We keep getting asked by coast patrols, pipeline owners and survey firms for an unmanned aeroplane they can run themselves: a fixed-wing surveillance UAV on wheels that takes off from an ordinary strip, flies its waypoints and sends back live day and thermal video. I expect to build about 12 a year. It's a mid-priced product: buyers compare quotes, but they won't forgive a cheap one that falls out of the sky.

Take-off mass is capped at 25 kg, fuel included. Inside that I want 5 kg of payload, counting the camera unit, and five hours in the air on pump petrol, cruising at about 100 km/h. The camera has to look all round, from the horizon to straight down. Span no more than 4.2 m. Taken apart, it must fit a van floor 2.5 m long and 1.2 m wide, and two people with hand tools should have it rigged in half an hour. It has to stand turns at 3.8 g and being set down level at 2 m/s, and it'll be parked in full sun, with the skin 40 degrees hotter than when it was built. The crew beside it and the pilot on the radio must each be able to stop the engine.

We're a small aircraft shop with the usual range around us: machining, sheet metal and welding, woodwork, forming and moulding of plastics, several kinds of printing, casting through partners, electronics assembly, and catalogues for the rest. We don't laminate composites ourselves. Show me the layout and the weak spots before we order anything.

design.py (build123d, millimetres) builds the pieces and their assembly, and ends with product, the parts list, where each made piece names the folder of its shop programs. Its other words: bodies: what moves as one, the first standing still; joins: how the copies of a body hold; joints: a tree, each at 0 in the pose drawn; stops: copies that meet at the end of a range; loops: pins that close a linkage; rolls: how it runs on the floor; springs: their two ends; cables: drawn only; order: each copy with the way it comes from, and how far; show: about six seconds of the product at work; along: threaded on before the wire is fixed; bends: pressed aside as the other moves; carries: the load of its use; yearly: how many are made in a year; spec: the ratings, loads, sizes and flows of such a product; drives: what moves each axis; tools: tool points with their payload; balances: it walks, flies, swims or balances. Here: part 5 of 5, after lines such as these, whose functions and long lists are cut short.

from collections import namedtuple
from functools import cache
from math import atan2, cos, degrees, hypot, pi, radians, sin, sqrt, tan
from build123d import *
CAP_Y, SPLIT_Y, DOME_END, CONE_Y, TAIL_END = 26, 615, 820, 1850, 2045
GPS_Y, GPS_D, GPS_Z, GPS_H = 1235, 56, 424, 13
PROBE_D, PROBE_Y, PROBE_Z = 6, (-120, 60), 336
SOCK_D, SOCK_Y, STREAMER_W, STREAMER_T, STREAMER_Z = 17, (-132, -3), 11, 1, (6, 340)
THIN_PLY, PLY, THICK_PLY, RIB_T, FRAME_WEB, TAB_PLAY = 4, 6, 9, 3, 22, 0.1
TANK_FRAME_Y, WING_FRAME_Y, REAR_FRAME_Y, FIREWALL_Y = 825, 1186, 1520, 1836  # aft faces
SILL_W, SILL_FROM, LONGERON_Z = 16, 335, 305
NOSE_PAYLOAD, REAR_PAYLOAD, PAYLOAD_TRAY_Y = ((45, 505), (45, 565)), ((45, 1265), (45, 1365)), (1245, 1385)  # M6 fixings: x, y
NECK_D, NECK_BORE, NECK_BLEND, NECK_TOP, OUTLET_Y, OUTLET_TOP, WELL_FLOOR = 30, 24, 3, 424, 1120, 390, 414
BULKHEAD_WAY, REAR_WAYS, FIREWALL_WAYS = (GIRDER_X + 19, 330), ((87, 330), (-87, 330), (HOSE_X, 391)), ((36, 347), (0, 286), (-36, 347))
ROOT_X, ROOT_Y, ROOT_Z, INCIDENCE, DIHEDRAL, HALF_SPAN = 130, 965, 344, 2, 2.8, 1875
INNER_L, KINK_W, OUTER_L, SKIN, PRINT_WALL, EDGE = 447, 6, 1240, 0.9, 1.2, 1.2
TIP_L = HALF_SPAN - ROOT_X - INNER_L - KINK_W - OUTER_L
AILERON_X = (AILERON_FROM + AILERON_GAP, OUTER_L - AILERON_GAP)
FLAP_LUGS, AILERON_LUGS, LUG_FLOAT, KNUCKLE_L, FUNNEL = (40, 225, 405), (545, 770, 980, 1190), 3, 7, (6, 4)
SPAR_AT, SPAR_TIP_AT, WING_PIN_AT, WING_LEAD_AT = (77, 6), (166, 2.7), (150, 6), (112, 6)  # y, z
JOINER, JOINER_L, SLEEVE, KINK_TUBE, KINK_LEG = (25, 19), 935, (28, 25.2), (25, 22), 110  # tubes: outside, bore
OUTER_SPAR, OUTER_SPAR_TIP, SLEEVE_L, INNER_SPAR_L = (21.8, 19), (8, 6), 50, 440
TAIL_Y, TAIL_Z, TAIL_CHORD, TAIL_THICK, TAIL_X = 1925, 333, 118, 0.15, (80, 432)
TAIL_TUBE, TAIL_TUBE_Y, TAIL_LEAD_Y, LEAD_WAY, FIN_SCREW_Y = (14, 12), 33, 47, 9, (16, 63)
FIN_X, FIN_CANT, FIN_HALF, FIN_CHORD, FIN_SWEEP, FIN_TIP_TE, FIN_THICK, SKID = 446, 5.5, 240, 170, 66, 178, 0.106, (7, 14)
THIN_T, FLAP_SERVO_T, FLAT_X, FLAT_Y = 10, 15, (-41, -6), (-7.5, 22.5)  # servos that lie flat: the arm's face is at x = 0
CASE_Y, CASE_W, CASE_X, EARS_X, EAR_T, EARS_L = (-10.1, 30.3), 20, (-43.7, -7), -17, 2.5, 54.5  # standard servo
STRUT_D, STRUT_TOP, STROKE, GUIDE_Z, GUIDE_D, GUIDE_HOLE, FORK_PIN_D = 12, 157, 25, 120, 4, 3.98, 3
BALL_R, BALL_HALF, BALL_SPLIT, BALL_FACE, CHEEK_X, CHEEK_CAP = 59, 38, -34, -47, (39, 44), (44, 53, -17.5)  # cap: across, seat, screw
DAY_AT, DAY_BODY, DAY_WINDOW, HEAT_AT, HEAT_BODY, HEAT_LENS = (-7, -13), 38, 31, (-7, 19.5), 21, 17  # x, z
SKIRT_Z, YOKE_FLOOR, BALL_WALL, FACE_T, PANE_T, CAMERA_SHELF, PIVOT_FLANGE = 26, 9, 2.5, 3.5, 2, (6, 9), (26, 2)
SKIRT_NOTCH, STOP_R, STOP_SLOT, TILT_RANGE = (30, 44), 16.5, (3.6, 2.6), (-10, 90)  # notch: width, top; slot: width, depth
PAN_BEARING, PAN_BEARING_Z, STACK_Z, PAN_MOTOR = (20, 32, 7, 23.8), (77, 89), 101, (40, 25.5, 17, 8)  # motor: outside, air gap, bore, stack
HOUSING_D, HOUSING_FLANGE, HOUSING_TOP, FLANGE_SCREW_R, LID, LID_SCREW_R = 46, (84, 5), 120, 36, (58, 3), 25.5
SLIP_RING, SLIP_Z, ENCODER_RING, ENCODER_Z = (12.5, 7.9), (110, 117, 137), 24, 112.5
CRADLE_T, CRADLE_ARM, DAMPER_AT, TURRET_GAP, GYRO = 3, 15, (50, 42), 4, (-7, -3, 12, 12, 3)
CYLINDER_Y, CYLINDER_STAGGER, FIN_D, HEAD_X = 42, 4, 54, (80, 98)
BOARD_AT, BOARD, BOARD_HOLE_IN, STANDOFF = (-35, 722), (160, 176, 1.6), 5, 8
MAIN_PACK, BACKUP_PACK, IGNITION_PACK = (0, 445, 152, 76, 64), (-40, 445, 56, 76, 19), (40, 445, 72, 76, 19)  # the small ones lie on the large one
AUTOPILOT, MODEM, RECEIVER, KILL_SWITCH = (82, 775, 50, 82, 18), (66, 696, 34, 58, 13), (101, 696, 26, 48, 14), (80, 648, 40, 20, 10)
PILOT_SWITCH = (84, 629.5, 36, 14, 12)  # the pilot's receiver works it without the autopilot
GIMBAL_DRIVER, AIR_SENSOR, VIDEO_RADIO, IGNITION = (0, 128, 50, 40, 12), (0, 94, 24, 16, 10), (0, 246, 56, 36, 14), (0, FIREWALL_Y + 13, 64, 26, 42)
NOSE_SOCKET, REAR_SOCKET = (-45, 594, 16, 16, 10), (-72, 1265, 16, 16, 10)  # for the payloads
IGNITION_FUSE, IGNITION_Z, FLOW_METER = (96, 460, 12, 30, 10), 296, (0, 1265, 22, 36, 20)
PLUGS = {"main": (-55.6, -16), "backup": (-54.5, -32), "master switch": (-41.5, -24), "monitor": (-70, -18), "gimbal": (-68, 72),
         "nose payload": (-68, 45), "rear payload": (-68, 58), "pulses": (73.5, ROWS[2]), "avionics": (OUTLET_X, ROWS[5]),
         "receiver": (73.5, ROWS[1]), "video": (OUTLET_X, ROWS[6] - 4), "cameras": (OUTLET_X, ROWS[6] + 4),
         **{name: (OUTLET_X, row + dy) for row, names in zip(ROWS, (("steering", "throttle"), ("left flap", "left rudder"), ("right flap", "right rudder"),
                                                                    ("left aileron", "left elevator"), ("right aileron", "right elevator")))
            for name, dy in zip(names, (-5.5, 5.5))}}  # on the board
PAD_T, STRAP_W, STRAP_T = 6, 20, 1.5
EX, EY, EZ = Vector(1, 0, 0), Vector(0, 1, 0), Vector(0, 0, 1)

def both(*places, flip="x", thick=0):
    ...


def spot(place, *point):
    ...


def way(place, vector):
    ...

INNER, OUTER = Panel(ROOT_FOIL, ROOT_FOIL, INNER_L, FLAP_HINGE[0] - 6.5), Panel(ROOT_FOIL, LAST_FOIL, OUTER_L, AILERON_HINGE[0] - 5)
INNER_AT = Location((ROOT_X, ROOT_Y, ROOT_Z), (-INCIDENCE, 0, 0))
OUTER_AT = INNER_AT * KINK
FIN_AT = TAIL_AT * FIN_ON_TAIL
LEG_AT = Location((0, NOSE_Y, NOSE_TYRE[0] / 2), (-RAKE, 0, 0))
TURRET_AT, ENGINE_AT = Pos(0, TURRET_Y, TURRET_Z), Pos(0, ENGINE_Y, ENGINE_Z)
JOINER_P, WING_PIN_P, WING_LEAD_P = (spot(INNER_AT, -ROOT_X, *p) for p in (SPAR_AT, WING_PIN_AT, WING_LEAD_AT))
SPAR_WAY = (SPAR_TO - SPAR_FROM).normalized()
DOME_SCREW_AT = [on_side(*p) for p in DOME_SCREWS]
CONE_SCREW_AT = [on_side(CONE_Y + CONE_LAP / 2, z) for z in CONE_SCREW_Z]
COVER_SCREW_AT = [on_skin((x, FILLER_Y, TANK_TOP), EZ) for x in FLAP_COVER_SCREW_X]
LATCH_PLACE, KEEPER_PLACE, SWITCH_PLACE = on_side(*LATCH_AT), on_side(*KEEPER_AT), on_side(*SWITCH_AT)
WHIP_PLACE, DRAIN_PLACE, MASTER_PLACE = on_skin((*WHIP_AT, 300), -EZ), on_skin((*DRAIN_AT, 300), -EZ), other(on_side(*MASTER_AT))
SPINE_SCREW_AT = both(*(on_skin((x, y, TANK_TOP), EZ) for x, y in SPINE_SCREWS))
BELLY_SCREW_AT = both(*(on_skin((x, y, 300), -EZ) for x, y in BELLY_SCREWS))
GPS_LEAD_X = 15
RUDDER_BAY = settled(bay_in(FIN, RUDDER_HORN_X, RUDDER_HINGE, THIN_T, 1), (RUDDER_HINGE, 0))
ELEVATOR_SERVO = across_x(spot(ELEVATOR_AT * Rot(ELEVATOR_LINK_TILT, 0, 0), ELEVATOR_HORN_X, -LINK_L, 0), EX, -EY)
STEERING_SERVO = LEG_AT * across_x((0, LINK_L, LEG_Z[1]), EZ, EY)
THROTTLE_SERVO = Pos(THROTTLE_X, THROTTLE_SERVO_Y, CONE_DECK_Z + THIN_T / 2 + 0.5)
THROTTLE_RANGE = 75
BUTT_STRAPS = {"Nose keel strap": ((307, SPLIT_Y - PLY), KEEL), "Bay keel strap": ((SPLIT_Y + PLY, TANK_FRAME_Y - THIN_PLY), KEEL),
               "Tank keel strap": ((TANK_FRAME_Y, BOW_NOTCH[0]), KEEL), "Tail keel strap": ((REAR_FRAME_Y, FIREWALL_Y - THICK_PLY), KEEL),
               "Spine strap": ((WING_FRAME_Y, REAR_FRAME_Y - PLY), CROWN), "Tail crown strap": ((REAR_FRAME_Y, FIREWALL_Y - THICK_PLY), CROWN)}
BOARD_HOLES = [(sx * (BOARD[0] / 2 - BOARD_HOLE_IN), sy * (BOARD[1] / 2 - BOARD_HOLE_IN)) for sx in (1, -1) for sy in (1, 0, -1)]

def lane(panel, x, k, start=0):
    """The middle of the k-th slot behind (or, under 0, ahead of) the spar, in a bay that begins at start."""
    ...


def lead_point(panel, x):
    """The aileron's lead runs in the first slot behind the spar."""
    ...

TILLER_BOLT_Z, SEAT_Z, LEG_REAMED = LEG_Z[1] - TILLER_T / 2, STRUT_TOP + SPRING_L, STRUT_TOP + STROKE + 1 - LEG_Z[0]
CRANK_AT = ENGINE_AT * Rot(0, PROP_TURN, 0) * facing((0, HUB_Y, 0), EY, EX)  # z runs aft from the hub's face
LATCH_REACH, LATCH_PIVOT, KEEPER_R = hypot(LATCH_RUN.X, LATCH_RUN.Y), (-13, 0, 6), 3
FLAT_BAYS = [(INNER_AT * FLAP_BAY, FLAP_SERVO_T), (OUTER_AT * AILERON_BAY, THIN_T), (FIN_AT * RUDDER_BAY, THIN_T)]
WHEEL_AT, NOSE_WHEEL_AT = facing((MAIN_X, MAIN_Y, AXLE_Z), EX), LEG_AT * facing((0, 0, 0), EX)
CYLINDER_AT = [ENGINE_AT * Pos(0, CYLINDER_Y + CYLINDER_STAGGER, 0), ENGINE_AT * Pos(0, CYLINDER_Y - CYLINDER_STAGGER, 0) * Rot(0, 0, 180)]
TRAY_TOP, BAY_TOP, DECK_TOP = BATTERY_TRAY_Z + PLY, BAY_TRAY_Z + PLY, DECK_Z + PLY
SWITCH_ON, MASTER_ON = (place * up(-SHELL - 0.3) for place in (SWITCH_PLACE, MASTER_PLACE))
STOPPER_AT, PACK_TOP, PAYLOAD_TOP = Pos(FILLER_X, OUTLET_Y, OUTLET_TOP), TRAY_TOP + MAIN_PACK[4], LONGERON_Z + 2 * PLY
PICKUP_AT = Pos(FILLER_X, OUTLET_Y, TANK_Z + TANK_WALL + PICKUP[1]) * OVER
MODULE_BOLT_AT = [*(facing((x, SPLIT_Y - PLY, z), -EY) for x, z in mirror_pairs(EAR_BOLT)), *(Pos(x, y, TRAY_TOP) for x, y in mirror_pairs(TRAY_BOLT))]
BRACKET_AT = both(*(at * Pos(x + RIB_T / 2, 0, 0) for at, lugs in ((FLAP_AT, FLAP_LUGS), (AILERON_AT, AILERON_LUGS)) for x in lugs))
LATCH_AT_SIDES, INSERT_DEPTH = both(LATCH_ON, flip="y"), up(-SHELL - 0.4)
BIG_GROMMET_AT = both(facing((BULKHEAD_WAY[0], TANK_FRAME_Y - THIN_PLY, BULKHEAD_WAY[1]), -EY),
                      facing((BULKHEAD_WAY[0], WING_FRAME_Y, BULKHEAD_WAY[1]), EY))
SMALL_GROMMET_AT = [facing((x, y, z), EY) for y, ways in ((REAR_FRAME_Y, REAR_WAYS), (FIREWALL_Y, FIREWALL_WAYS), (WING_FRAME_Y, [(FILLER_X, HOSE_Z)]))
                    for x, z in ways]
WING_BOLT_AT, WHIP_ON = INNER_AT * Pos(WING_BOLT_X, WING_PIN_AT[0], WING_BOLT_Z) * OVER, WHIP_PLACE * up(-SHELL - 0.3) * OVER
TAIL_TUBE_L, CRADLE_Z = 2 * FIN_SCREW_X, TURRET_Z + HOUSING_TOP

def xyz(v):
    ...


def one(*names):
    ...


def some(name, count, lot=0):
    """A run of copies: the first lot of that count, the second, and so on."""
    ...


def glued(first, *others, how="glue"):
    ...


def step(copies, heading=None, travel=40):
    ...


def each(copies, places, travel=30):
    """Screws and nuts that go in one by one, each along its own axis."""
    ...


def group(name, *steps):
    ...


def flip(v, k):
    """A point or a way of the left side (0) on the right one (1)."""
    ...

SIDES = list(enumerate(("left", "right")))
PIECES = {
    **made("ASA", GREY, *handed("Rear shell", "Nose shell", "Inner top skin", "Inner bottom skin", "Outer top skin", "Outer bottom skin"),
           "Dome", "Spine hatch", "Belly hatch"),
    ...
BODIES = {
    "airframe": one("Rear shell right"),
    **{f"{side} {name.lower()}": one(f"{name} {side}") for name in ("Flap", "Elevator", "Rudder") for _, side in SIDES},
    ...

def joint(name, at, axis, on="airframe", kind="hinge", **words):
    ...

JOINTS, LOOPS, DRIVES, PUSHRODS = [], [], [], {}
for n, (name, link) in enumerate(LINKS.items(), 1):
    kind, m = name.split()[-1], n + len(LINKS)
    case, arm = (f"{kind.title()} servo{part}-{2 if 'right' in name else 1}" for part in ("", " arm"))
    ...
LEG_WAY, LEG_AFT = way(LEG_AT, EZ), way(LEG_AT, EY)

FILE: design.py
JOINTS += [
    joint("propeller", CRANK_AT.position, EY), joint("turret pan", TURRET_AT.position, EZ),
    joint("turret tilt", TURRET_AT.position, EX, "turret pan", range=list(TILT_RANGE)),
    joint("nose strut", spot(LEG_AT, 0, 0, GUIDE_Z), LEG_WAY, "nose steering", "slide", range=[0, STROKE]),
    joint("nose wheel", LEG_AT.position, EX, "nose strut"),
    *(joint(f"{side} wheel", flip(WHEEL_AT.position, k), EX) for k, side in SIDES),
    *(joint(name.lower(), spot(at, 0, 0, 6.9), way(at, EY), range=[0, 25], holds_by=one(f"{name} lever", name))
      for name, at in (("Ignition switch", SWITCH_ON), ("Master switch", MASTER_ON))),
    *(joint(f"{side} latch", spot(at, *LATCH_PIVOT), way(at, -EY), range=[0, 60], holds_by=some("Latch lever", 1, k) + some("Latch base", 1, k))
      for (k, side), at in zip(SIDES, LATCH_AT_SIDES)),
    joint("probe cover", (0, SOCK_Y[1], PROBE_Z), -EY, kind="slide", range=[0, 10 - PROBE_Y[0]], loose=True)]
DRIVES += [{"joint": "propeller", "by": one("Crankcase", "Crankshaft"), "rated": 4, "peak": 4.5, "speed": 48000},
           {"joint": "turret pan", "by": one("Pan stator", "Pan rotor"), "rated": 0.1, "peak": 0.28, "speed": 90},
           {"joint": "turret tilt", "by": one("Tilt stator", "Tilt rotor"), "rated": 0.1, "peak": 0.15, "speed": 90}]

# ---- what is bonded or pressed
JOINS = [
    *glued(*one("Nose shell left", "Nose shell right")), *glued(*one("Rear shell left", "Rear shell right")),
    *glued(*one("Nose cap", "Pitot probe")), *glued(*one("Probe cover", "Streamer")), *glued(*one("Probe cover", "Probe cover ring"), how="press"),
    *glued(*one("Battery tray", "Nose end frame", "Ignition fuse", "Payload socket"), *some("Nose payload nut", 4)),
    *glued(*one("Turret deck", "Gimbal driver", "Airspeed sensor", "Video radio")),
    *glued(*one("Payload tray", "Fuel flow meter"), "Payload socket-2", *some("Rear payload nut", 4)), *glued(*one("Spine hatch", "Filler well")),
    *glued(*one("Floor", "Tank frame", "Wing frame"), *some("Tank pad", 2)),
    *glued(*one("Avionics tray", "Bay frame", "Tank frame", "Autopilot pad", "Command radio", "Pilot receiver", "Remote kill switch",
                 "Pilot kill switch")),
    *glued(*one("Autopilot pad", "Autopilot")),
    *glued(*one("Firewall", "Ignition module", "Tail ring")), *glued(*one("Aerial base", "Satellite aerial")), *glued(*one("Tail cone", "Tail tube")),
    *glued("Fuel tank-1", *some("Tank strap", 2), how="tie"), *glued(*one("Fuel pickup", "Fuel tank"), how="rests"),
    *glued("Tail ring-1", *some("Cone insert", 4), how="press"),
    *glued(*one("Rear frame"), *some("Small grommet", 3), how="press"), *glued(*one("Firewall"), *some("Small grommet", 3, 1), how="press"),
    *glued(*one("Fuel tank", "Filler cap", "Tank stopper"), how="press"), *glued("Wing frame-1", "Small grommet-7", how="press"),
    *glued(*one("Filler well", "Neck seal"), *some("Filler cover insert", 2), how="press"),
    *glued("Spine rim-1", *some("Rim insert", 4), how="press"), *glued("Belly rim-1", *some("Rim insert", 4, 1), how="press"),
    *glued("Pivot block-1", *some("Leg bush", 2), how="press"),
    *glued(*one("Strut", "Fork", "Guide pin", "Fork pin", "Bump ring"), how="press"),
    *glued("Nose hub-1", "Nose tyre-1", *some("Nose bearing outer", 2), how="press"),
    *glued("Pan housing-1", *some("Pan bearing outer", 2), how="press"), *glued(*one("Pan housing", "Pan stator")),
    *glued(*one("Pan spindle", "Pan rotor", "Pan encoder ring", "Slip ring rotor")),
    *glued(*one("Pan lid", "Slip ring stator", "Pan encoder reader")), *glued(*one("Turret ball", "Tilt bearing outer")),
    *glued(*one("Ball face", "Day window", "Turret gyro")),
    *glued("Turret yoke-1", *some("Pivot insert", 4), how="press"), *glued(*one("Tilt pivot", "Cable bush"), how="press"),
    *glued("Main battery-1", *some("Battery strap", 2), how="tie"), *glued("Backup battery-1", "Battery strap-1", how="tie"),
    *glued("Ignition battery-1", "Battery strap-2", how="tie"),
    *glued(*one("Pan spindle", "Pan clip"), how="snap"), *glued("Pan spindle-1", *some("Pan bearing inner", 2), how="press")]
for k, side in SIDES:
    def own(*names):
        """This side's copies."""
        return [f"{name} {side}-1" if f"{name} {side}" in PIECES else f"{name}-{k + 1}" for name in names]
    brackets = some("Hinge bracket", len(BRACKET_AT) // 2, k)
    JOINS += [
        *glued(*own("Nose shell", "Nose sill", "Front lug", "Vent"),
               *one("Nose cap", "Turret deck", "Gear frame", "Battery tray", "Nose end frame", "Nose keel strap")),
        *glued(*own("Rear shell", "Bay sill", "Longeron", "Rear lug", "Root fairing"),
               *one("Bay frame", "Avionics tray", "Tank frame", "Floor", "Wing frame", "Payload tray", "Rear frame", "Firewall", "Tail ring",
                    "Aerial base", "Spine rim", "Belly rim", *list(BUTT_STRAPS)[1:])),
        *glued(*own("Longeron"), *one("Wing frame", "Payload tray", "Rear frame", "Firewall")),
        *glued(*own("Girder", "Wing sleeve", "Wing pin"), *one("Floor", "Tank frame", "Wing frame")),
        *glued(*own("Root fairing", "Root socket", "Wing sleeve", "Wing pin")),
        *glued(*own("Inner spar", "Root rib", "Kink rib", "Kink tube", "Inner core")), *glued(*own("Kink rib", "Kink pin")),
        *glued(*own("Kink tube", "Joiner buffer")),
        *glued(*own("Root rib", "Root plug")), *glued(*own("Flap wire"), brackets[0]),
        *glued(*own("Outer spar", "Kink tube", "Wing tip", "Outer core")), *glued(*own("Aileron wire", "Wing tip")),
        *glued(*own("Aileron splice", "Aileron root", "Aileron tip")),
        *glued(*own("Inner rear spar"), *brackets[:len(FLAP_LUGS)]), *glued(*own("Outer rear spar", "Fixed edge"), *brackets[len(FLAP_LUGS):]),
        *glued(*own("Inner top skin", "Inner bottom skin")), *glued(*own("Outer top skin", "Outer bottom skin")),
        *(join for skin_name in ("top skin", "bottom skin")
          for join in glued(*own(f"Inner {skin_name}", "Root rib", "Kink rib", "Inner rear spar", "Inner core", "Flap bay"))
          + glued(*own(f"Outer {skin_name}", "Kink rib", "Wing tip", "Outer rear spar", "Outer core", "Aileron bay"))),
        *glued(*own("Tailplane", "Elevator wire"), *one("Tail tube", "Tail cone")), *glued(*own("Fin", "Rudder wire")),
        *glued(*own("Stub axle", "Axle clip"), how="snap"), *glued(*own("Main hub", "Main tyre"), *some("Main bearing outer", 2, k), how="press"),
        *glued(*own("Tailplane"), *some("Fin insert", 2, k), how="press"),
        *([frame, rubber, "press"] for frame, rubber in zip(one("Tank frame", "Wing frame"), some("Large grommet", 2, k))),
        *([lug, insert, "press"] for lug, insert in zip(own("Front lug", "Rear lug"), some("Dome insert", 2, k)))]


# ---- order of assembly
def flat_servo_steps(kind, k, n):
    """A servo in its bay, the hatch and the pushrod."""
    out, lot = flip(way(FLAT_BAYS[n][0], -EZ), k), 2 * n + k
    return [step([f"{kind} servo-{k + 1}", f"{kind} servo arm-{k + 1}"], out, 25),
            step(some("Servo screw", 2, lot), out, 25), step(some("Servo hatch", 1, lot), out, 25),
            step(some("Hatch screw", 2, lot), out, 15), *PUSHRODS[f"{SIDES[k][1]} {kind.lower()}"]]


def side_steps(k, side):
    """The groups that each side has: wing, tailplane, fin and wheel."""
    def own(*names):
        return [f"{name} {side}-1" if f"{name} {side}" in PIECES else f"{name}-{k + 1}" for name in names]
    out, aft, top, span, outer_top = (flip(way(at, v), k)
                                      for at, v in ((INNER_AT, EX), (INNER_AT, EY), (INNER_AT, EZ), (OUTER_AT, EX), (OUTER_AT, EZ)))
    spar, bearings = flip(way(OUTER_AT, SPAR_WAY), k), list(zip(some("Main bearing inner", 2, k), some("Main bearing outer", 2, k)))
    brackets = some("Hinge bracket", len(BRACKET_AT) // 2, k)
    return [
        group(f"{side} aileron", step(own("Aileron root")), step(own("Aileron splice"), span, 20), step(own("Aileron tip"), span, 20)),
        group(f"{side} kink tube", step(own("Kink tube")), step(own("Joiner buffer"), -out, 10)),
        group(f"{side} inner rear spar", step(own("Inner rear spar")), step(brackets[:len(FLAP_LUGS)], -aft, 25)),
        group(f"{side} outer rear spar", step(own("Outer rear spar")), step(brackets[len(FLAP_LUGS):], -aft, 25)),
        group(f"{side} wing", step(own("Inner spar")), step(own("Root rib"), -out), step(own("Root plug"), -out, 15),
              step(own("Kink rib"), out), step(f"@{side} kink tube", out, KINK_LEG + 20), step(own("Kink pin"), aft, 150),
              step(own("Outer spar"), spar, KINK_LEG), step(own("Inner core"), top), step(own("Outer core"), outer_top),
              step(own("Wing tip"), spar, 50), step(f"@{side} inner rear spar", aft), step(f"@{side} outer rear spar", aft),
              step(own("Fixed edge"), aft),
              step(own("Inner bottom skin"), -top),
              step(own("Outer bottom skin"), -outer_top), step(own("Flap bay"), top), step(own("Aileron bay"), outer_top),
              step(own("Inner top skin"), top), step(own("Outer top skin"), outer_top),
              step(own("Flap"), aft), step(own("Flap wire"), -out, INNER_L), step(f"@{side} aileron", aft),
              step(own("Aileron wire"), span, OUTER_L + TIP_L - AILERON_X[0]),
              *flat_servo_steps("Flap", k, 0), *flat_servo_steps("Aileron", k, 1)),
        group(f"{side} tailplane", step(own("Tailplane")), step(some("Fin insert", 2, k), out, 10),
              step(own("Elevator"), EY), step(own("Elevator wire"), out, TAIL_X[1] - TAIL_X[0])),
        group(f"{side} fin", step(own("Fin")), step(own("Rudder"), EY),
              step(own("Rudder wire"), flip(way(FIN_AT, EX), k), 2 * FIN_HALF), *flat_servo_steps("Rudder", k, 2)),
        group(f"{side} wheel", step(own("Main hub")), step(list(bearings[0]), -out, 20),
              step(list(bearings[1]), out, 20), step(own("Main tyre"), out, 45)),
        group(f"{side} nose shell", step(own("Nose shell")), step(own("Vent"), out, 20), step(own("Nose sill"), -out), step(own("Front lug"), -out),
              step(f"Dome insert-{2 * k + 1}", flip(way(DOME_SCREW_AT[0], EZ), k), 10), step(own("Latch keeper"), flip(way(KEEPER_PLACE, EZ), k), 15),
              step(f"Latch nut-{2 * k + 2}", flip(way(KEEPER_PLACE, -EZ), k), 12))]


def closing_steps(k, side):
    out = flip(EX, k)
    return [step(f"Wing sleeve-{k + 1}", out, SLEEVE_L + 5), step(f"Wing pin-{k + 1}", out, SLEEVE_L + 5),
            step(f"Root fairing {side}-1", out), step(f"Root socket-{k + 1}", out, 15),
            step(f"Bay sill-{k + 1}", -out), step(f"Rear lug {side}-1", -out),
            step(f"Dome insert-{2 * k + 2}", flip(way(DOME_SCREW_AT[1], EZ), k), 10),
            step(f"Stub axle-{k + 1}", out), step(f"Axle nut-{k + 1}", -out, 15),
            step(f"@{side} wheel", out, 50), step(f"Axle clip-{k + 1}", out, 10)]


def tail_steps(k, side):
    out = flip(EX, k)
    return [step([f"Elevator servo-{k + 1}", f"Elevator servo arm-{k + 1}"], out, 45), step(some("Elevator servo screw", 4, k), out, 20),
            step(f"@{side} tailplane", out, TAIL_X[1]), *PUSHRODS[f"{side} elevator"],
            step(f"@{side} fin", out), step(some("Fin screw", 2, k), out, 25)]


def from_the_dome(copy, first, x):
    """Down through the dome's opening, then out under the sill."""
    return {"put": [copy], "path": [xyz(first), [-22 if x > 0 else 22, 0, 0], [0, 0, 200]]}


def switch_steps(name, n, at):
    """From inside, with its lever leaning through the hole; then its nut."""
    return [{"put": one(name, f"{name} lever"), "path": [xyz(way(at, v)) for v in ((0, 0, -9.5), (2.6, 0, -12))]},
            {"put": [f"Switch nut-{n}"], "path": [xyz(way(at, v)) for v in ((0, 0, 7.5), (-2.6, 0, 12))]}]


def rings(name, n):
    return [f"{name} bearing inner-{n}", f"{name} bearing outer-{n}"]


ENGINE_PARTS = one("Crankcase", "Crankshaft", "Carburettor", "Air filter",
                   "Throttle lever") + [c for name in ("Cylinder", "Cylinder head", "Plug cap", "Silencer") for c in some(name, 2)]
ENGINE_HEAT = {"Crankcase": 100, "Crankshaft": 80, "Carburettor": 60, "Air filter": 45, "Throttle lever": 50, "Cylinder": 140, "Cylinder head": 170,
               "Plug cap": 100, "Silencer": 250}
ORDER = [
    *(s for k, side in SIDES for s in side_steps(k, side)),
    group("tank", step("Fuel tank-1"), step("Fuel pickup-1", EZ, 170), step("Tank stopper-1", EZ, 25)),
    group("centre box", step("Floor-1"), step(some("Bow nut", 4), EZ, 12), step(some("Tank pad", 2), EZ), step("Girder-1", EX),
          step("Girder-2", -EX), step("Tank frame-1", -EY), step("Wing frame-1", EY),
          *each(some("Large grommet", 4), BIG_GROMMET_AT, 10), step("Small grommet-7", EY, 10)),
    group("spine rim", step("Spine rim-1"), *each(some("Rim insert", 4), SPINE_SCREW_AT, 10)),
    group("belly rim", step("Belly rim-1"), *each(some("Rim insert", 4, 1), BELLY_SCREW_AT, 10)),
    group("filler well", step("Filler well-1"), *each(some("Filler cover insert", 2), COVER_SCREW_AT, 10), step("Neck seal-1", -EZ, 10)),
    group("spine hatch", step("Spine hatch-1"), step("@filler well", -EZ)),
    group("avionics", step("Avionics tray-1"), step(some("Standoff", len(BOARD_HOLES)), EZ), step(some("Standoff screw", len(BOARD_HOLES)), -EZ),
          step("Power board-1", EZ), step(some("Board screw", len(BOARD_HOLES)), EZ),
          step(one("Autopilot pad", "Command radio", "Pilot receiver", "Remote kill switch", "Pilot kill switch"), EZ), step("Autopilot-1", EZ),
          step(some("Tongue nut", 2), -EZ, 10), step("Bay frame-1", -EY, 60), step(some("Module nut", 2), EY, 10)),
    group("firewall", step("Firewall-1"), step(some("Firewall nut", 4), -EY, 12), step(some("Small grommet", 3, 1), EY, 10),
          step("Ignition module-1", EY), step("Engine mount-1", EY),
          step(some("Mount bolt", 4), EY), step("Tail ring-1", EY, 110), *each(some("Cone insert", 4), both(*CONE_SCREW_AT), 10)),
    group("tail frames", step("Rear frame-1"), step(some("Small grommet", 3), EY, 10), step("Longeron-1", EX), step("Longeron-2", -EX),
          step("Payload tray-1", EZ), step(some("Rear payload nut", 4), EZ, 10), step("Fuel flow meter-1", EZ),
          step("Payload socket-2", -EZ), step("@firewall", EY)),
    group("left rear shell", step("Rear shell left-1"), *switch_steps("Ignition switch", 1, SWITCH_ON),
          step("Whip aerial-1", way(WHIP_PLACE, EZ), 15), *each(one("Whip washer", "Whip nut"), [WHIP_ON] * 2, 10)),
    group("steering frame", step("Pivot block-1"), step("Leg bush-1", -LEG_WAY, 15), step("Leg bush-2", LEG_WAY, 15),
          step("Gear frame-1", LEG_AFT), step("Servo shelf-1", LEG_AFT),
          step(some("Block bolt", 4), LEG_AFT, 25)),
    group("nose wheel", step("Nose hub-1"), step(rings("Nose", 2), -EX, 15), step("Wheel spacer-1", EX, 20),
          step(rings("Nose", 1), EX, 15), step("Nose tyre-1", EX),
          step("Wheel spacer-2", EX, 10), step("Wheel spacer-3", -EX, 10)),
    group("nose leg", step("Fork-1"), step("Strut-1", LEG_WAY, 20), step("Fork pin-1", LEG_AFT, 24), step("Bump ring-1", LEG_WAY, 110),
          step("Leg tube-1", LEG_WAY, 80), step("Guide pin-1", LEG_AFT, 24),
          step("@nose wheel", -LEG_WAY, 60), step("Nose axle-1", EX, 55), step("Nose axle nut-1", -EX, 12)),
    group("cameras", step("Ball face-1"), step("Day window-1", -EY, 10), step("Thermal camera-1", EY, 70),
          step(some("Thermal camera screw", 2), -EZ, 12),
          step("Day camera-1", EY, 70), step(some("Day camera screw", 2), EZ, 12), step("Turret gyro-1", EZ, 12)),
    group("ball", step("Turret ball-1"), step(one("Tilt stator", "Tilt rotor"), EX, 30), step(some("Rotor screw", 3), -EX, 10),
          step(rings("Tilt", 1), -EX, 10), step("@cameras", -EY, 70),
          step(some("Face screw", 2), -EY, 25)),
    group("pan lid", step("Pan lid-1"), step("Pan encoder reader-1", -EZ, 10), step(one("Slip ring stator", "Slip ring rotor"), EZ, 30)),
    # No press force crosses the pan bearings' balls: the spindle goes in against a tube anvil on the lower inner ring, through the open top.
    # A flat sleeve then presses both upper rings at once, with the spindle on the anvil and a forked shim between its flange and the housing
    group("turret", step("Pan housing-1"), step(rings("Pan", 1), -EZ, 10), step("Pan spindle-1", -EZ, 45),
          step(rings("Pan", 2), EZ), step("Pan clip-1", EZ, 30), step("Pan rotor-1", EZ, 25),
          step(one("Pan stator", "Pan windings"), EZ, 25), step("Pan encoder ring-1", EZ, 10), step("@pan lid", EZ, 15),
          step(some("Lid screw", 3), EZ, 10), step("Turret yoke-1", -EZ, 25),
          step(some("Yoke screw", 4), -EZ, 15), step("@ball", -EZ, 130), step(some("Pivot insert", 4), -EX, 20),
          step("Stop screw-1", -EX, 20), step("Tilt pivot-1", -EX, 25), step("Cable bush-1", -EX, 25),
          step(some("Pivot screw", 3), -EX, 20), step(some("Stator screw", 3), EX, 25),
          step("Cheek cap-1", EX, 10), step("Cheek cap-2", -EX, 10), step("Cap screw-1", EX, 15), step("Cap screw-2", -EX, 15)),
    group("deck", step("Turret deck-1"), step(some("Turret damper", 4), -EZ, 15),
          step(some("Turret damper", 4, 1), EZ, 15), step(some("Damper sleeve", 4), EZ, 25),
          step("Turret cradle-1", -EZ, 15), step(some("Damper washer", 4), EZ, 10), step(some("Damper screw", 4), EZ, 35),
          step(some("Damper nut", 4), -EZ, 10), step(one("Gimbal driver", "Airspeed sensor", "Video radio"), EZ)),
    group("batteries", step("Battery tray-1"), step(some("Nose payload nut", 4), -EZ, 10),
          step(one("Main battery", "Ignition fuse", "Payload socket"), EZ),
          step(one("Backup battery", "Ignition battery"), EZ), {"put": some("Battery strap", 2), "in_place": "threaded"}),
    group("nose", step("@right nose shell"), step("Nose cap-1", EX), step("Nose keel strap-1", EX), step("@deck", EX, 110), step("@steering frame", EX, 120),
          step("Nose end frame-1", EX, 140), step("@batteries", EX, 140),
          step("@left nose shell", EX, 140), step("Pitot probe-1", -EY, 70), step("@turret", -EZ, 100),
          step(some("Cradle screw", 4), EZ, 30),
          step("@nose leg", -LEG_WAY, 100), step("Leg spring-1", LEG_WAY, 120), step("Spring seat-1", LEG_WAY, 45),
          step("Tiller-1", LEG_WAY, 15), {"put": ["Tiller bolt-1"], "path": [xyz(LEG_AFT * 45), xyz(LEG_WAY * 120)]}, step("Tiller nut-1", -LEG_AFT, 6),
          step(one("Steering servo", "Steering servo arm"), LEG_WAY),
          step(some("Steering servo screw", 4), LEG_WAY, 20), *PUSHRODS["nose steering"]),

    step("Rear shell right-1"), *switch_steps("Master switch", 2, MASTER_ON),
    *(step(f"{name}-1", EX) for name in list(BUTT_STRAPS)[1:]), step("@spine rim", EX, 140), step("@belly rim", EX, 120),
    step("@centre box", EX, 140), step("@avionics", EX, 140), step("@tail frames", EX, 130),
    step("@left rear shell", EX, 140), step("Gear bow-1", -EZ),
    step(some("Bow bolt", 4), -EZ), step("Belly cover-1", -EZ),
    step(some("Belly screw", 2), -EZ), *(s for k, side in SIDES for s in closing_steps(k, side)), step("Aerial base-1", EZ),
    step("Satellite aerial-1", EZ),
    step("Tail cone-1", EY, 110), step("Tail tube-1", EX, TAIL_TUBE_L), *each(some("Cone screw", 4), both(*CONE_SCREW_AT), 12),
    step(one("Throttle servo", "Throttle servo arm"), EZ), step(some("Throttle servo screw", 2), EZ),
    step(some("Isolator bush", 4), EY, 10), step(some("Isolator bush", 4, 1), -EY, 10), step(some("Isolator sleeve", 4), EY, 30),
    step(some("Insulating spacer", 4), EY, 10), step(ENGINE_PARTS, EY, 100),
    step(some("Isolator washer", 4), -EY, 8), step(some("Engine bolt", 4), -EY, 42), *PUSHRODS["throttle"],
    *(s for k, side in SIDES for s in tail_steps(k, side)), step("Propeller-1", EY),
    step("Propeller washer-1", EY), step(some("Propeller bolt", 4), EY),
    step("@nose", -EY, 50), *each(some("Module washer", 4), MODULE_BOLT_AT, 10), *each(some("Module bolt", 4), MODULE_BOLT_AT, 22),
    *(s for k, _ in SIDES
      for s in (step(some("Latch base", 1, k) + some("Latch lever", 1, k), flip(way(LATCH_PLACE, EZ), k), 15),
                from_the_dome(f"Latch nut-{2 * k + 1}", flip(way(LATCH_PLACE, -EZ), k) * 10, 1 - 2 * k))),
    step("@tank", EZ, 220), {"put": some("Tank strap", 2), "in_place": "threaded"}, step("@spine hatch", EZ, 60), step("Belly hatch-1", -EZ),
    *each(some("Rim screw", 8), SPINE_SCREW_AT + BELLY_SCREW_AT, 12),
    step("Dome-1", EZ, 60), *each(some("Dome screw", 4), both(*DOME_SCREW_AT), 12), step("Filler cap-1", EZ),
    step("Filler cover-1", EZ), *each(some("Filler cover screw", 2), COVER_SCREW_AT, 12),
    step("Wing joiner-1", EX, JOINER_L),
    *(s for k, side in SIDES
      for s in (step(f"@{side} wing", flip(EX, k), JOINER_L / 2),
                *each([f"Wing bolt washer-{k + 1}", f"Wing bolt-{k + 1}"], [WING_BOLT_AT] * 2, 70))),
    group("probe cover", step("Probe cover-1"), step("Probe cover ring-1", EY, 10), step("Streamer-1", -EZ, 15)),
    step("@probe cover", -EY, 10 - PROBE_Y[0])]


# ---- cables and hoses
def cable(d, *points, finish="black rubber", body="airframe"):
    """Points may name their own body: (body, point)."""
    owners, spots = zip(*((p[0], Vector(p[1])) if isinstance(tuple(p)[0], str) else (body, Vector(p)) for p in points))
    legs = [b - a for a, b in zip(spots, spots[1:])]
    headings = [legs[0], *(a / a.length ** 2 + b / b.length ** 2 for a, b in zip(legs, legs[1:])), legs[-1]]
    return {"d": d, "finish": finish, "through": [[owner, xyz(p), xyz(h.normalized())] for owner, p, h in zip(owners, spots, headings)]}


def pair(d, *points):
    """A battery's plus and minus leads, side by side."""
    return [cable(d, *(Vector(p) + EX * dx for p in points), finish=finish) for dx, finish in ((2.5, "red plastic"), (-2.5, "black plastic"))]


def board_plug(name, dx=0, dy=0):
    """The first two points of a cable that rises from a plug of the power board."""
    p = Vector(BOARD_AT[0] + PLUGS[name][0] + dx, BOARD_AT[1] + PLUGS[name][1] + dy, BAY_TOP + STANDOFF + BOARD[2] + 8)
    return [p, p + EZ * 12]


def on_unit(box, z, dx=0, dy=0):
    """The same, on the top of a bought box."""
    p = Vector(box[0] + dx, box[1] + dy, z + box[4])
    return [p, p + EZ * 8]


def along_wall(k, dx, dz, last=WING_FRAME_Y):
    """Aft between girder and shell, through the bulkheads' holes and under the wing joiner."""
    x, z = BULKHEAD_WAY[0] + dx, BULKHEAD_WAY[1]
    stops = [(x, TANK_FRAME_Y - 20, z), (x, TANK_FRAME_Y + 12, z), (x, JOINER_P.Y - 40, 316),
             (x, JOINER_P.Y + 10, 314), (x, WING_FRAME_Y - 20, z), (x, WING_FRAME_Y + 12, z)]
    return [flip(Vector(p) + EZ * dz, k) for p in stops if p[1] <= last + 12]


def tailward(n):
    """Through a grommet of the rear frame (0 to 2), the firewall (3 to 5) or the wing frame (6)."""
    return [spot(SMALL_GROMMET_AT[n], 0, 0, z) for z in (-20, -6, 5)]


def noseward(k, dx, dz):
    """Forward from the avionics along a wall, past payload and batteries, to the turret's deck."""
    return [flip(Vector(x + dx, y, z + dz), k) for x, y, z in ((80, SPLIT_Y, 345), (94, 540, 348), (90, 420, 350), (68, 310, 350))]


def in_turret(*points):
    return [spot(TURRET_AT, *p) for p in points]


def down_the_cheek(s):
    return in_turret((s * 1.5, 0, SLIP_Z[0]), (s * 1.5, 0, 76), (s * 4, 0, 69), (s * 12, 0, 67), (s * 38, 0, 67), (s * 47, 2, 62),
                     (s * 48, 6, 44), (s * 47.5, 7, 22), (s * 50, 5, 9), (s * 50, 1, 2.5), (s * 46, 0, 0))


def side_cables(k, side):
    inner, split = [spot(INNER_AT, *lead_point(INNER, x)) for x in (32, 60, 400, 435)], flip(WING_SPLIT, k)
    outer = [spot(OUTER_AT, *lead_point(OUTER, x)) for x in (16, 60, 300, 520, 552)]
    flap_end, aileron_end = ([spot(bay, FLAT_X[0] + v, -3, 1) for v in (-20, 0)] for bay, _ in FLAT_BAYS[:2])
    root, tail_y = spot(INNER_AT, 7, *WING_LEAD_AT), TAIL_Y + TAIL_LEAD_Y

    def mine(*points):
        return [flip(Vector(p), k) for p in points]
    return [
        *(cable(2.5, *board_plug(f"{side} {name}"), split) for name in ("flap", "aileron")),
        *(cable(2.5, *board_plug(f"{side} {name}"), LOOM_START) for name in ("elevator", "rudder")),
        cable(4, split, *along_wall(k, 3.5, 1.5, JOINER_P.Y),
              *mine((96, WING_LEAD_P.Y - 4, 326), (102, WING_LEAD_P.Y, WING_LEAD_P.Z - 3), *(WING_LEAD_P + EX * (ROOT_X - v) for v in (16, 7)))),
        cable(2.5, *mine(root + EY * 4, *(spot(INNER_AT, *lane(INNER, x, 2) + EZ * 5) for x in (32, 54)), *flap_end)),
        cable(2.5, *mine(root - EY * 4, *inner, *outer, *aileron_end)),
        cable(2.5, TAIL_SPLIT, *mine((18, 1915, 298), *(spot(ELEVATOR_SERVO, CASE_X[0] + v, 15, 0) for v in (-10, 0)))),
        cable(2.5, TAIL_SPLIT, *mine((6, 1925, 312), (10, tail_y - 12, 320), (24, tail_y - 1, TAIL_Z - 2),
                                     *((x, tail_y, TAIL_Z) for x in (42, 56, *TAIL_X, FIN_X - 7)),
                                     spot(FIN_AT, -2.5, TAIL_LEAD_Y + 1, 1.5),
                                     *(FIN_LEAD[0] + (FIN_LEAD[1] - FIN_LEAD[0]) * share for share in (0.3, 0.6, 0.95)))),
        cable(4, *mine((18, CONE_Y - 7, IGNITION_TOP), (19, CONE_Y - 3, 349), (27, CONE_Y + 10, 360), (54, 1882, 379), (100, 1935, 388)),
              spot(CYLINDER_AT[k], HEAD_X[1] + 12, -7, 0),
              finish="steel")]


FIN_LEAD = spot(FIN_AT, 2, TAIL_LEAD_Y, 0), spot(FIN_AT * RUDDER_BAY, FLAT_X[0] + 2, -3, 0)
TAIL_SPLIT, PILOT_TOP, IGNITION_TOP = Vector(0, 1885, 290), BAY_TOP + PAD_T, IGNITION_Z + IGNITION[4]
WING_SPLIT, LOOM_START = Vector(60, 775, 330), Vector(-45, 765, 322)
PACK_BACK, PACK_SIDE = MAIN_PACK[1] + MAIN_PACK[3] / 2, IGNITION_PACK[0] + IGNITION_PACK[2] / 2
# Rails. Main pack 14.4 V (XT60, 20 A fuse, shunt) and backup pack 10.8 V (XT30, 15 A fuse) each pass a transistor on the power board,
#   which the outside master switch shuts off; if its lead breaks they stay on. Diodes join them to the flight bus, so neither feeds the other.
#   The autopilot reads both packs' voltages and the main current. Each converter has its own fuse:
#   five of 7.4 V 5 A from the flight bus, each for two servos, which stall at 4.1 A together: flap and rudder, or aileron and elevator,
#     of a side, or steering and throttle. Each servo has a 3 A fuse, a potentiometer, and its pulses from the autopilot through the board
#   5 V 5 A from the flight bus: autopilot, and from it the command radio, satellite aerial, airspeed sensor and fuel flow meter
#   5 V 1 A from the flight bus: the pilot's receiver alone, and from it the pilot's kill switch. The autopilot gets only the receiver's signal
#   9 V 5 A from the main pack alone: video radio and, through the slip ring, both cameras
#   The main pack's own voltage: two payload outlets, 3 A each, and at 10 A the gimbal driver (peaks 7.6 A pan, 1.5 A tilt). It drives the pan
#     motor and reads its encoder, and through the slip ring the tilt motor, its encoder and the cameras' gyro. The autopilot points it
# Ignition pack 7.2 V, 3 A fuse: pilot's kill switch, remote kill switch and outside switch in series, then the ignition with its Hall sensor
#   and two plug leads. The pilot's receiver works the first, a relay that stays closed out of range; its lost-signal setting is "run".
#   Any of the three stops the engine. The autopilot works the remote one, on either radio's command, and reads that pack's voltage and the speed from it
# Endurance: the fuel lasts 5 to 6 h. In cruise avionics take 8 W, video and cameras 12, gimbal 4, servos 11 and the converters 5: 85 % of the
#   main pack give those 40 W for 7.6 h (6.1 h with 10 W of payload), the backup flies it home for an hour, and the ignition's 0.8 A last 7.4 h
CABLES = [
    *(c for k, side in SIDES for c in side_cables(k, side)),
    *pair(3.5, (-68, PACK_BACK, 300), (-72, PACK_BACK + 14, 302), (-92, 540, 308), (-82, SPLIT_Y, 316), (-88, 680, 314), *board_plug("main")[::-1]),
    *pair(3, (-61, PACK_BACK, 335), (-66, PACK_BACK + 14, 333), (-90, 540, 320), (-80, SPLIT_Y, 305), (-88, 668, 304), *board_plug("backup")[::-1]),
    cable(3, *board_plug("master switch"), (-84, 712, 303), *(spot(MASTER_ON, 0, 0, z) for z in (-26, -13.9))),
    cable(2, (PACK_SIDE, 425, 336), (88, 428, 330), *on_unit(IGNITION_FUSE, TRAY_TOP, 0, -10)[::-1], finish="red plastic"),
    *(cable(2, *start, (96 + dx, 540, 312), (82 + dx, SPLIT_Y, 305), *end[::-1], finish=finish)
      for start, end, dx, finish in ((on_unit(IGNITION_FUSE, TRAY_TOP, 0, 10), on_unit(PILOT_SWITCH, BAY_TOP, 6), 2.5, "red plastic"),
                                     ([(PACK_SIDE, 460, 336), (89, 468, 333)], on_unit(KILL_SWITCH, BAY_TOP, -12.5), -2.5, "black plastic"))),
    cable(2, *on_unit(PILOT_SWITCH, BAY_TOP, -6), *on_unit(KILL_SWITCH, BAY_TOP, -7.5)[::-1], finish="red plastic"),
    cable(2.5, *on_unit(RECEIVER, BAY_TOP, 4, -18), *on_unit(PILOT_SWITCH, BAY_TOP, 14)[::-1]),
    cable(2.5, *board_plug("receiver"), (68, 680, 288), *on_unit(RECEIVER, BAY_TOP, -7, -12)[::-1]),
    cable(3, *on_unit(KILL_SWITCH, BAY_TOP, 14), (100, 690, 318), *along_wall(0, -3, 2.5), *tailward(0), (66, 1570, 322), (50, 1630, 286),
          spot(SWITCH_ON, 0, 0, -24), spot(SWITCH_ON, 0, 0, -13.9)),

    cable(3, spot(SWITCH_ON, -4.7, 0, -13.9), spot(SWITCH_ON, -4.7, 0, -26), (40, 1710, 300), (36, 1780, 341), *tailward(3),
          (35, CONE_Y, 347), (28, CONE_Y - 2, 345), (27, CONE_Y - 4, IGNITION_TOP)),
    cable(2.5, spot(ENGINE_AT, 0, 84, 24), spot(ENGINE_AT, -2, 72, 39), spot(ENGINE_AT, -12, -16, 41), (-24, 1880, 386),
          (-10, CONE_Y + 8, 362), (-7, CONE_Y - 4, 349), (-7, CONE_Y - 6, IGNITION_TOP)),
    cable(5, spot(PICKUP_AT, 0, 0, -8), spot(PICKUP_AT, 0, 0, -20), (5, OUTLET_Y - 30, 312), *(spot(STOPPER_AT, 0, 0, z) for z in (-32, -18)),
          finish="yellow plastic"),  # in the tank, slack, so that the pickup follows the fuel
    cable(5, spot(STOPPER_AT, 0, 14, 8), *tailward(6), (24, 1218, 392), *on_unit(FLOW_METER, PAYLOAD_TOP, 0, -10)[::-1], finish="yellow plastic"),
    cable(5, *on_unit(FLOW_METER, PAYLOAD_TOP, 0, 10), (-10, 1320, 378), *tailward(2),
          (-36, 1760, 353), *tailward(5), (-39, 1875, 355), (-39, 1902, 367),
          spot(ENGINE_AT, -33, -31, -6), spot(ENGINE_AT, -21, -30, -6), finish="yellow plastic"),  # fuel hose, wired onto its nipples
    cable(3, *board_plug("nose payload"), (-78, 735, 322), (-58, 660, 312), (-48, 618, 300), *on_unit(NOSE_SOCKET, TRAY_TOP)[::-1]),
    cable(3, *board_plug("rear payload"), (-103, 788, 312), *along_wall(1, 3, -3.5), (-88, 1220, 318), (-76, 1238, 305),
          (REAR_SOCKET[0], REAR_SOCKET[1] - REAR_SOCKET[3] / 2, LONGERON_Z)),
    cable(2.5, *board_plug("throttle"), LOOM_START),
    cable(6, LOOM_START, *along_wall(1, -2.5, -1.5),
          *tailward(1), (-10, 1760, 290), *tailward(4), TAIL_SPLIT),  # tail loom
    cable(2.5, TAIL_SPLIT, (-14, 1892, 315), (-31, 1876, 332), (-33.5, 1872, 344), (-28.5, 1874, 350), spot(THROTTLE_SERVO, FLAT_X[0], -3, 1)),
    cable(2.5, *board_plug("steering"), (-30, 632, 305), (-74, 606, 296), (-100, 540, 294), (-96, 430, 300), (-60, 396, 318), (-12, 392, 312),
          spot(STEERING_SERVO, -36, CASE_Y[1] + 18, 0), spot(STEERING_SERVO, -38, CASE_Y[1], 0)),
    *(cable(3, *board_plug(name), *over, *on_unit(AUTOPILOT, PILOT_TOP, -16, dy)[::-1])
      for name, over, dy in (("pulses", [(50, 722, 306)], -28), ("avionics", [(45, 772, 306)], 0), ("monitor", [(-70, 750, 312), (30, 795, 314)], 18))),
    *(cable(2.5, *on_unit(box, BAY_TOP, 0, box[3] / 2 - 6), (box[0], 728, 304), *on_unit(AUTOPILOT, PILOT_TOP, dx, -34)[::-1])
      for box, dx in ((MODEM, -8), (RECEIVER, 16), (KILL_SWITCH, 4))),
    cable(3, (GPS_LEAD_X, GPS_Y, GPS_Z + 1), (GPS_LEAD_X, GPS_Y, 408), (50, 1236, 380), (92, 1222, 338), *along_wall(0, 3.5, -3)[::-1],
          (96, 788, 312), *on_unit(AUTOPILOT, PILOT_TOP, 14, 4)[::-1]),
    cable(2.5, (-FLOW_METER[2] / 2, FLOW_METER[1], PAYLOAD_TOP + 14), (-40, 1258, 334), (-88, 1226, 335), *along_wall(1, -1.5, 4.5)[::-1],
          (-60, 786, 338), (50, 804, 320), *on_unit(AUTOPILOT, PILOT_TOP, 0, 32)[::-1]),
    cable(2.5, *on_unit(AIR_SENSOR, DECK_TOP, 6), (30, 125, 350), *noseward(0, 0, 0)[::-1], (78, 715, 330), *on_unit(AUTOPILOT, PILOT_TOP, 0, -20)[::-1]),
    cable(2.5, *on_unit(GIMBAL_DRIVER, DECK_TOP, 20, -6), (38, 140, 356), *noseward(0, 0, 6)[::-1],
          (86, 720, 336), *on_unit(AUTOPILOT, PILOT_TOP, 8, -14)[::-1]),
    *(cable(3, (x, PROBE_Y[1], PROBE_Z), (2 * x, 70, PROBE_Z - 3), (3 * x, 79, DECK_TOP + 7),
            (3 * x, AIR_SENSOR[1] - AIR_SENSOR[3] / 2, DECK_TOP + 6), finish="clear") for x in (1.5, -1.5)),
    cable(4, *board_plug("gimbal"), (-92, 745, 335), *noseward(1, 2, -4), (-40, 165, 352), *on_unit(GIMBAL_DRIVER, DECK_TOP, -18)[::-1]),
    cable(3, *board_plug("video"), (-40, 720, 348), *noseward(1, 0, 3), (-34, 272, 355), *on_unit(VIDEO_RADIO, DECK_TOP, -16, 6)[::-1]),
    cable(3, *board_plug("cameras"), (-36, 735, 355), *noseward(1, 0, 10), (-20, 222, 364), *in_turret((-2, 2, 158), (-2, 2, SLIP_Z[2]))),
    cable(3, *on_unit(VIDEO_RADIO, DECK_TOP, 16, 6), (34, 272, 358), *noseward(0, 0, 12)[::-1], (94, 760, 345), *along_wall(0, -1, -3.5),
          (74, 1226, 312), spot(WHIP_PLACE, 0, 0, -32), spot(WHIP_PLACE, 0, 0, -9)),
    cable(2.5, *on_unit(GIMBAL_DRIVER, DECK_TOP, 0, 14), (0, 162, 350), *in_turret((0, -15, 145), (0, -15, STACK_Z + PAN_MOTOR[3]))),
    cable(2.5, *on_unit(GIMBAL_DRIVER, DECK_TOP, 15, 14), (15, 170, 350), *in_turret((15, 0, 145), (15, 0, HOUSING_TOP))),
    cable(3, *on_unit(GIMBAL_DRIVER, DECK_TOP, -8, 6), (-5, 165, 358), *in_turret((-2, -2, 152), (-2, -2, SLIP_Z[2]))),
    cable(2.5, *in_turret((2, 2, SLIP_Z[2]), (2, 2, 155)), (2, 218, 358), *on_unit(VIDEO_RADIO, DECK_TOP, 2, -8)[::-1]),
    cable(2.5, *down_the_cheek(1), *in_turret((CHEEK_X[0], 0, 0)), body="turret pan"),
    cable(2.5, *down_the_cheek(-1), *(("turret tilt", p) for p in in_turret((-32, 0, 0), (DAY_AT[0] - DAY_BODY / 2, 0, 0))), body="turret pan"),
    cable(2.5, *in_turret((DAY_AT[0], -12, HEAT_AT[1]), (DAY_AT[0], 8, HEAT_AT[1]), (DAY_AT[0], 18, 16), (DAY_AT[0], 21, CAMERA_SHELF[0])),
          body="turret tilt"),
    cable(1.5, *in_turret((GYRO[0], GYRO[1] + GYRO[3] / 2, CAMERA_SHELF[1] + 2), (GYRO[0], 14, CAMERA_SHELF[1] + 3), (DAY_AT[0], 19, CAMERA_SHELF[0])),
          body="turret tilt")]

product = {
    "name": "Fixed-wing surveillance UAV", "yearly": 12, "pieces": PIECES, "bodies": BODIES, "joins": JOINS,
    "joints": JOINTS, "loops": LOOPS, "drives": DRIVES, "order": ORDER, "cables": CABLES,
    "stops": [{"joint": "nose strut", "at": at, "between": one("Guide pin", "Leg tube")} for at in (0, STROKE)],
    "springs": [{"copy": "Leg spring-1", "from": ["nose strut", xyz(spot(LEG_AT, 0, 0, STRUT_TOP))],
                 "to": ["nose steering", xyz(spot(LEG_AT, 0, 0, SEAT_Z))]}],
    "rolls": {"along": [0, -1, 0], "wheels": [["left wheel", "Main tyre-1"], ["right wheel", "Main tyre-2"], ["nose wheel", "Nose tyre-1"]]},
    "bends": [one("Bump ring", "Leg tube")],
    "carries": [{"on": one("Fuel tank"), "newtons": 40}, {"on": one("Battery tray"), "newtons": 16}, {"on": one("Payload tray"), "newtons": 34}],
    # The 5 kg of payload are shared between two bays, each with four M6 and a fused outlet, so that they balance where the aircraft does
    "balances": True, "tools": [{"on": "Battery tray-1", "at": [0, (NOSE_PAYLOAD[0][1] + NOSE_PAYLOAD[1][1]) / 2, TRAY_TOP], "payload_kg": 1.6},
                                {"on": "Payload tray-1", "at": [0, sum(PAYLOAD_TRAY_Y) / 2, LONGERON_Z + PLY], "payload_kg": 3.4}],
    "show": [{"move": {"master switch": 25, "ignition switch": 25, "left aileron": -20, "right aileron": 15, "left elevator": -20, "right elevator": -20,
                       "left rudder": 25, "right rudder": 25, "nose steering": 25, "turret pan": 60}, "seconds": 1},
             {"move": {"left aileron": 15, "right aileron": -20, "left elevator": 20, "right elevator": 20,
                       "left rudder": -25, "right rudder": -25, "nose steering": -25, "turret pan": -60,
                       "turret tilt": 45, "propeller": 540}, "seconds": 1.5},
             {"move": {"left aileron": 0, "right aileron": 0, "left elevator": 0, "right elevator": 0, "left rudder": 0,
                       "right rudder": 0, "nose steering": 0, "left flap": 35, "right flap": 35,
                       "throttle": THROTTLE_RANGE, "turret pan": 0, "propeller": 1620}, "seconds": 1.5},
             {"move": {"roll": 600, "left elevator": -15, "right elevator": -15, "turret pan": 180, "turret tilt": 90, "propeller": 4140},
              "seconds": 2, "steady": True}],
    # 25 kg at take-off, less 4 kg of fuel and the 4 kg of payload that the turret leaves: an estimate
    # With plastic shells and cores it weighs 19.7 kg, which leaves 5.3 kg for fuel and payload together
    # It balances at y = 1064 dry and 1058 with a full tank, 16 to 19 % of the mean chord ahead of the neutral point
    "spec": {"grams": 17000, "size": [2 * HALF_SPAN, None, None], "volts": 14.4,
             "hot": {copy: ENGINE_HEAT[copy[:-2]] for copy in ENGINE_PARTS}},
}
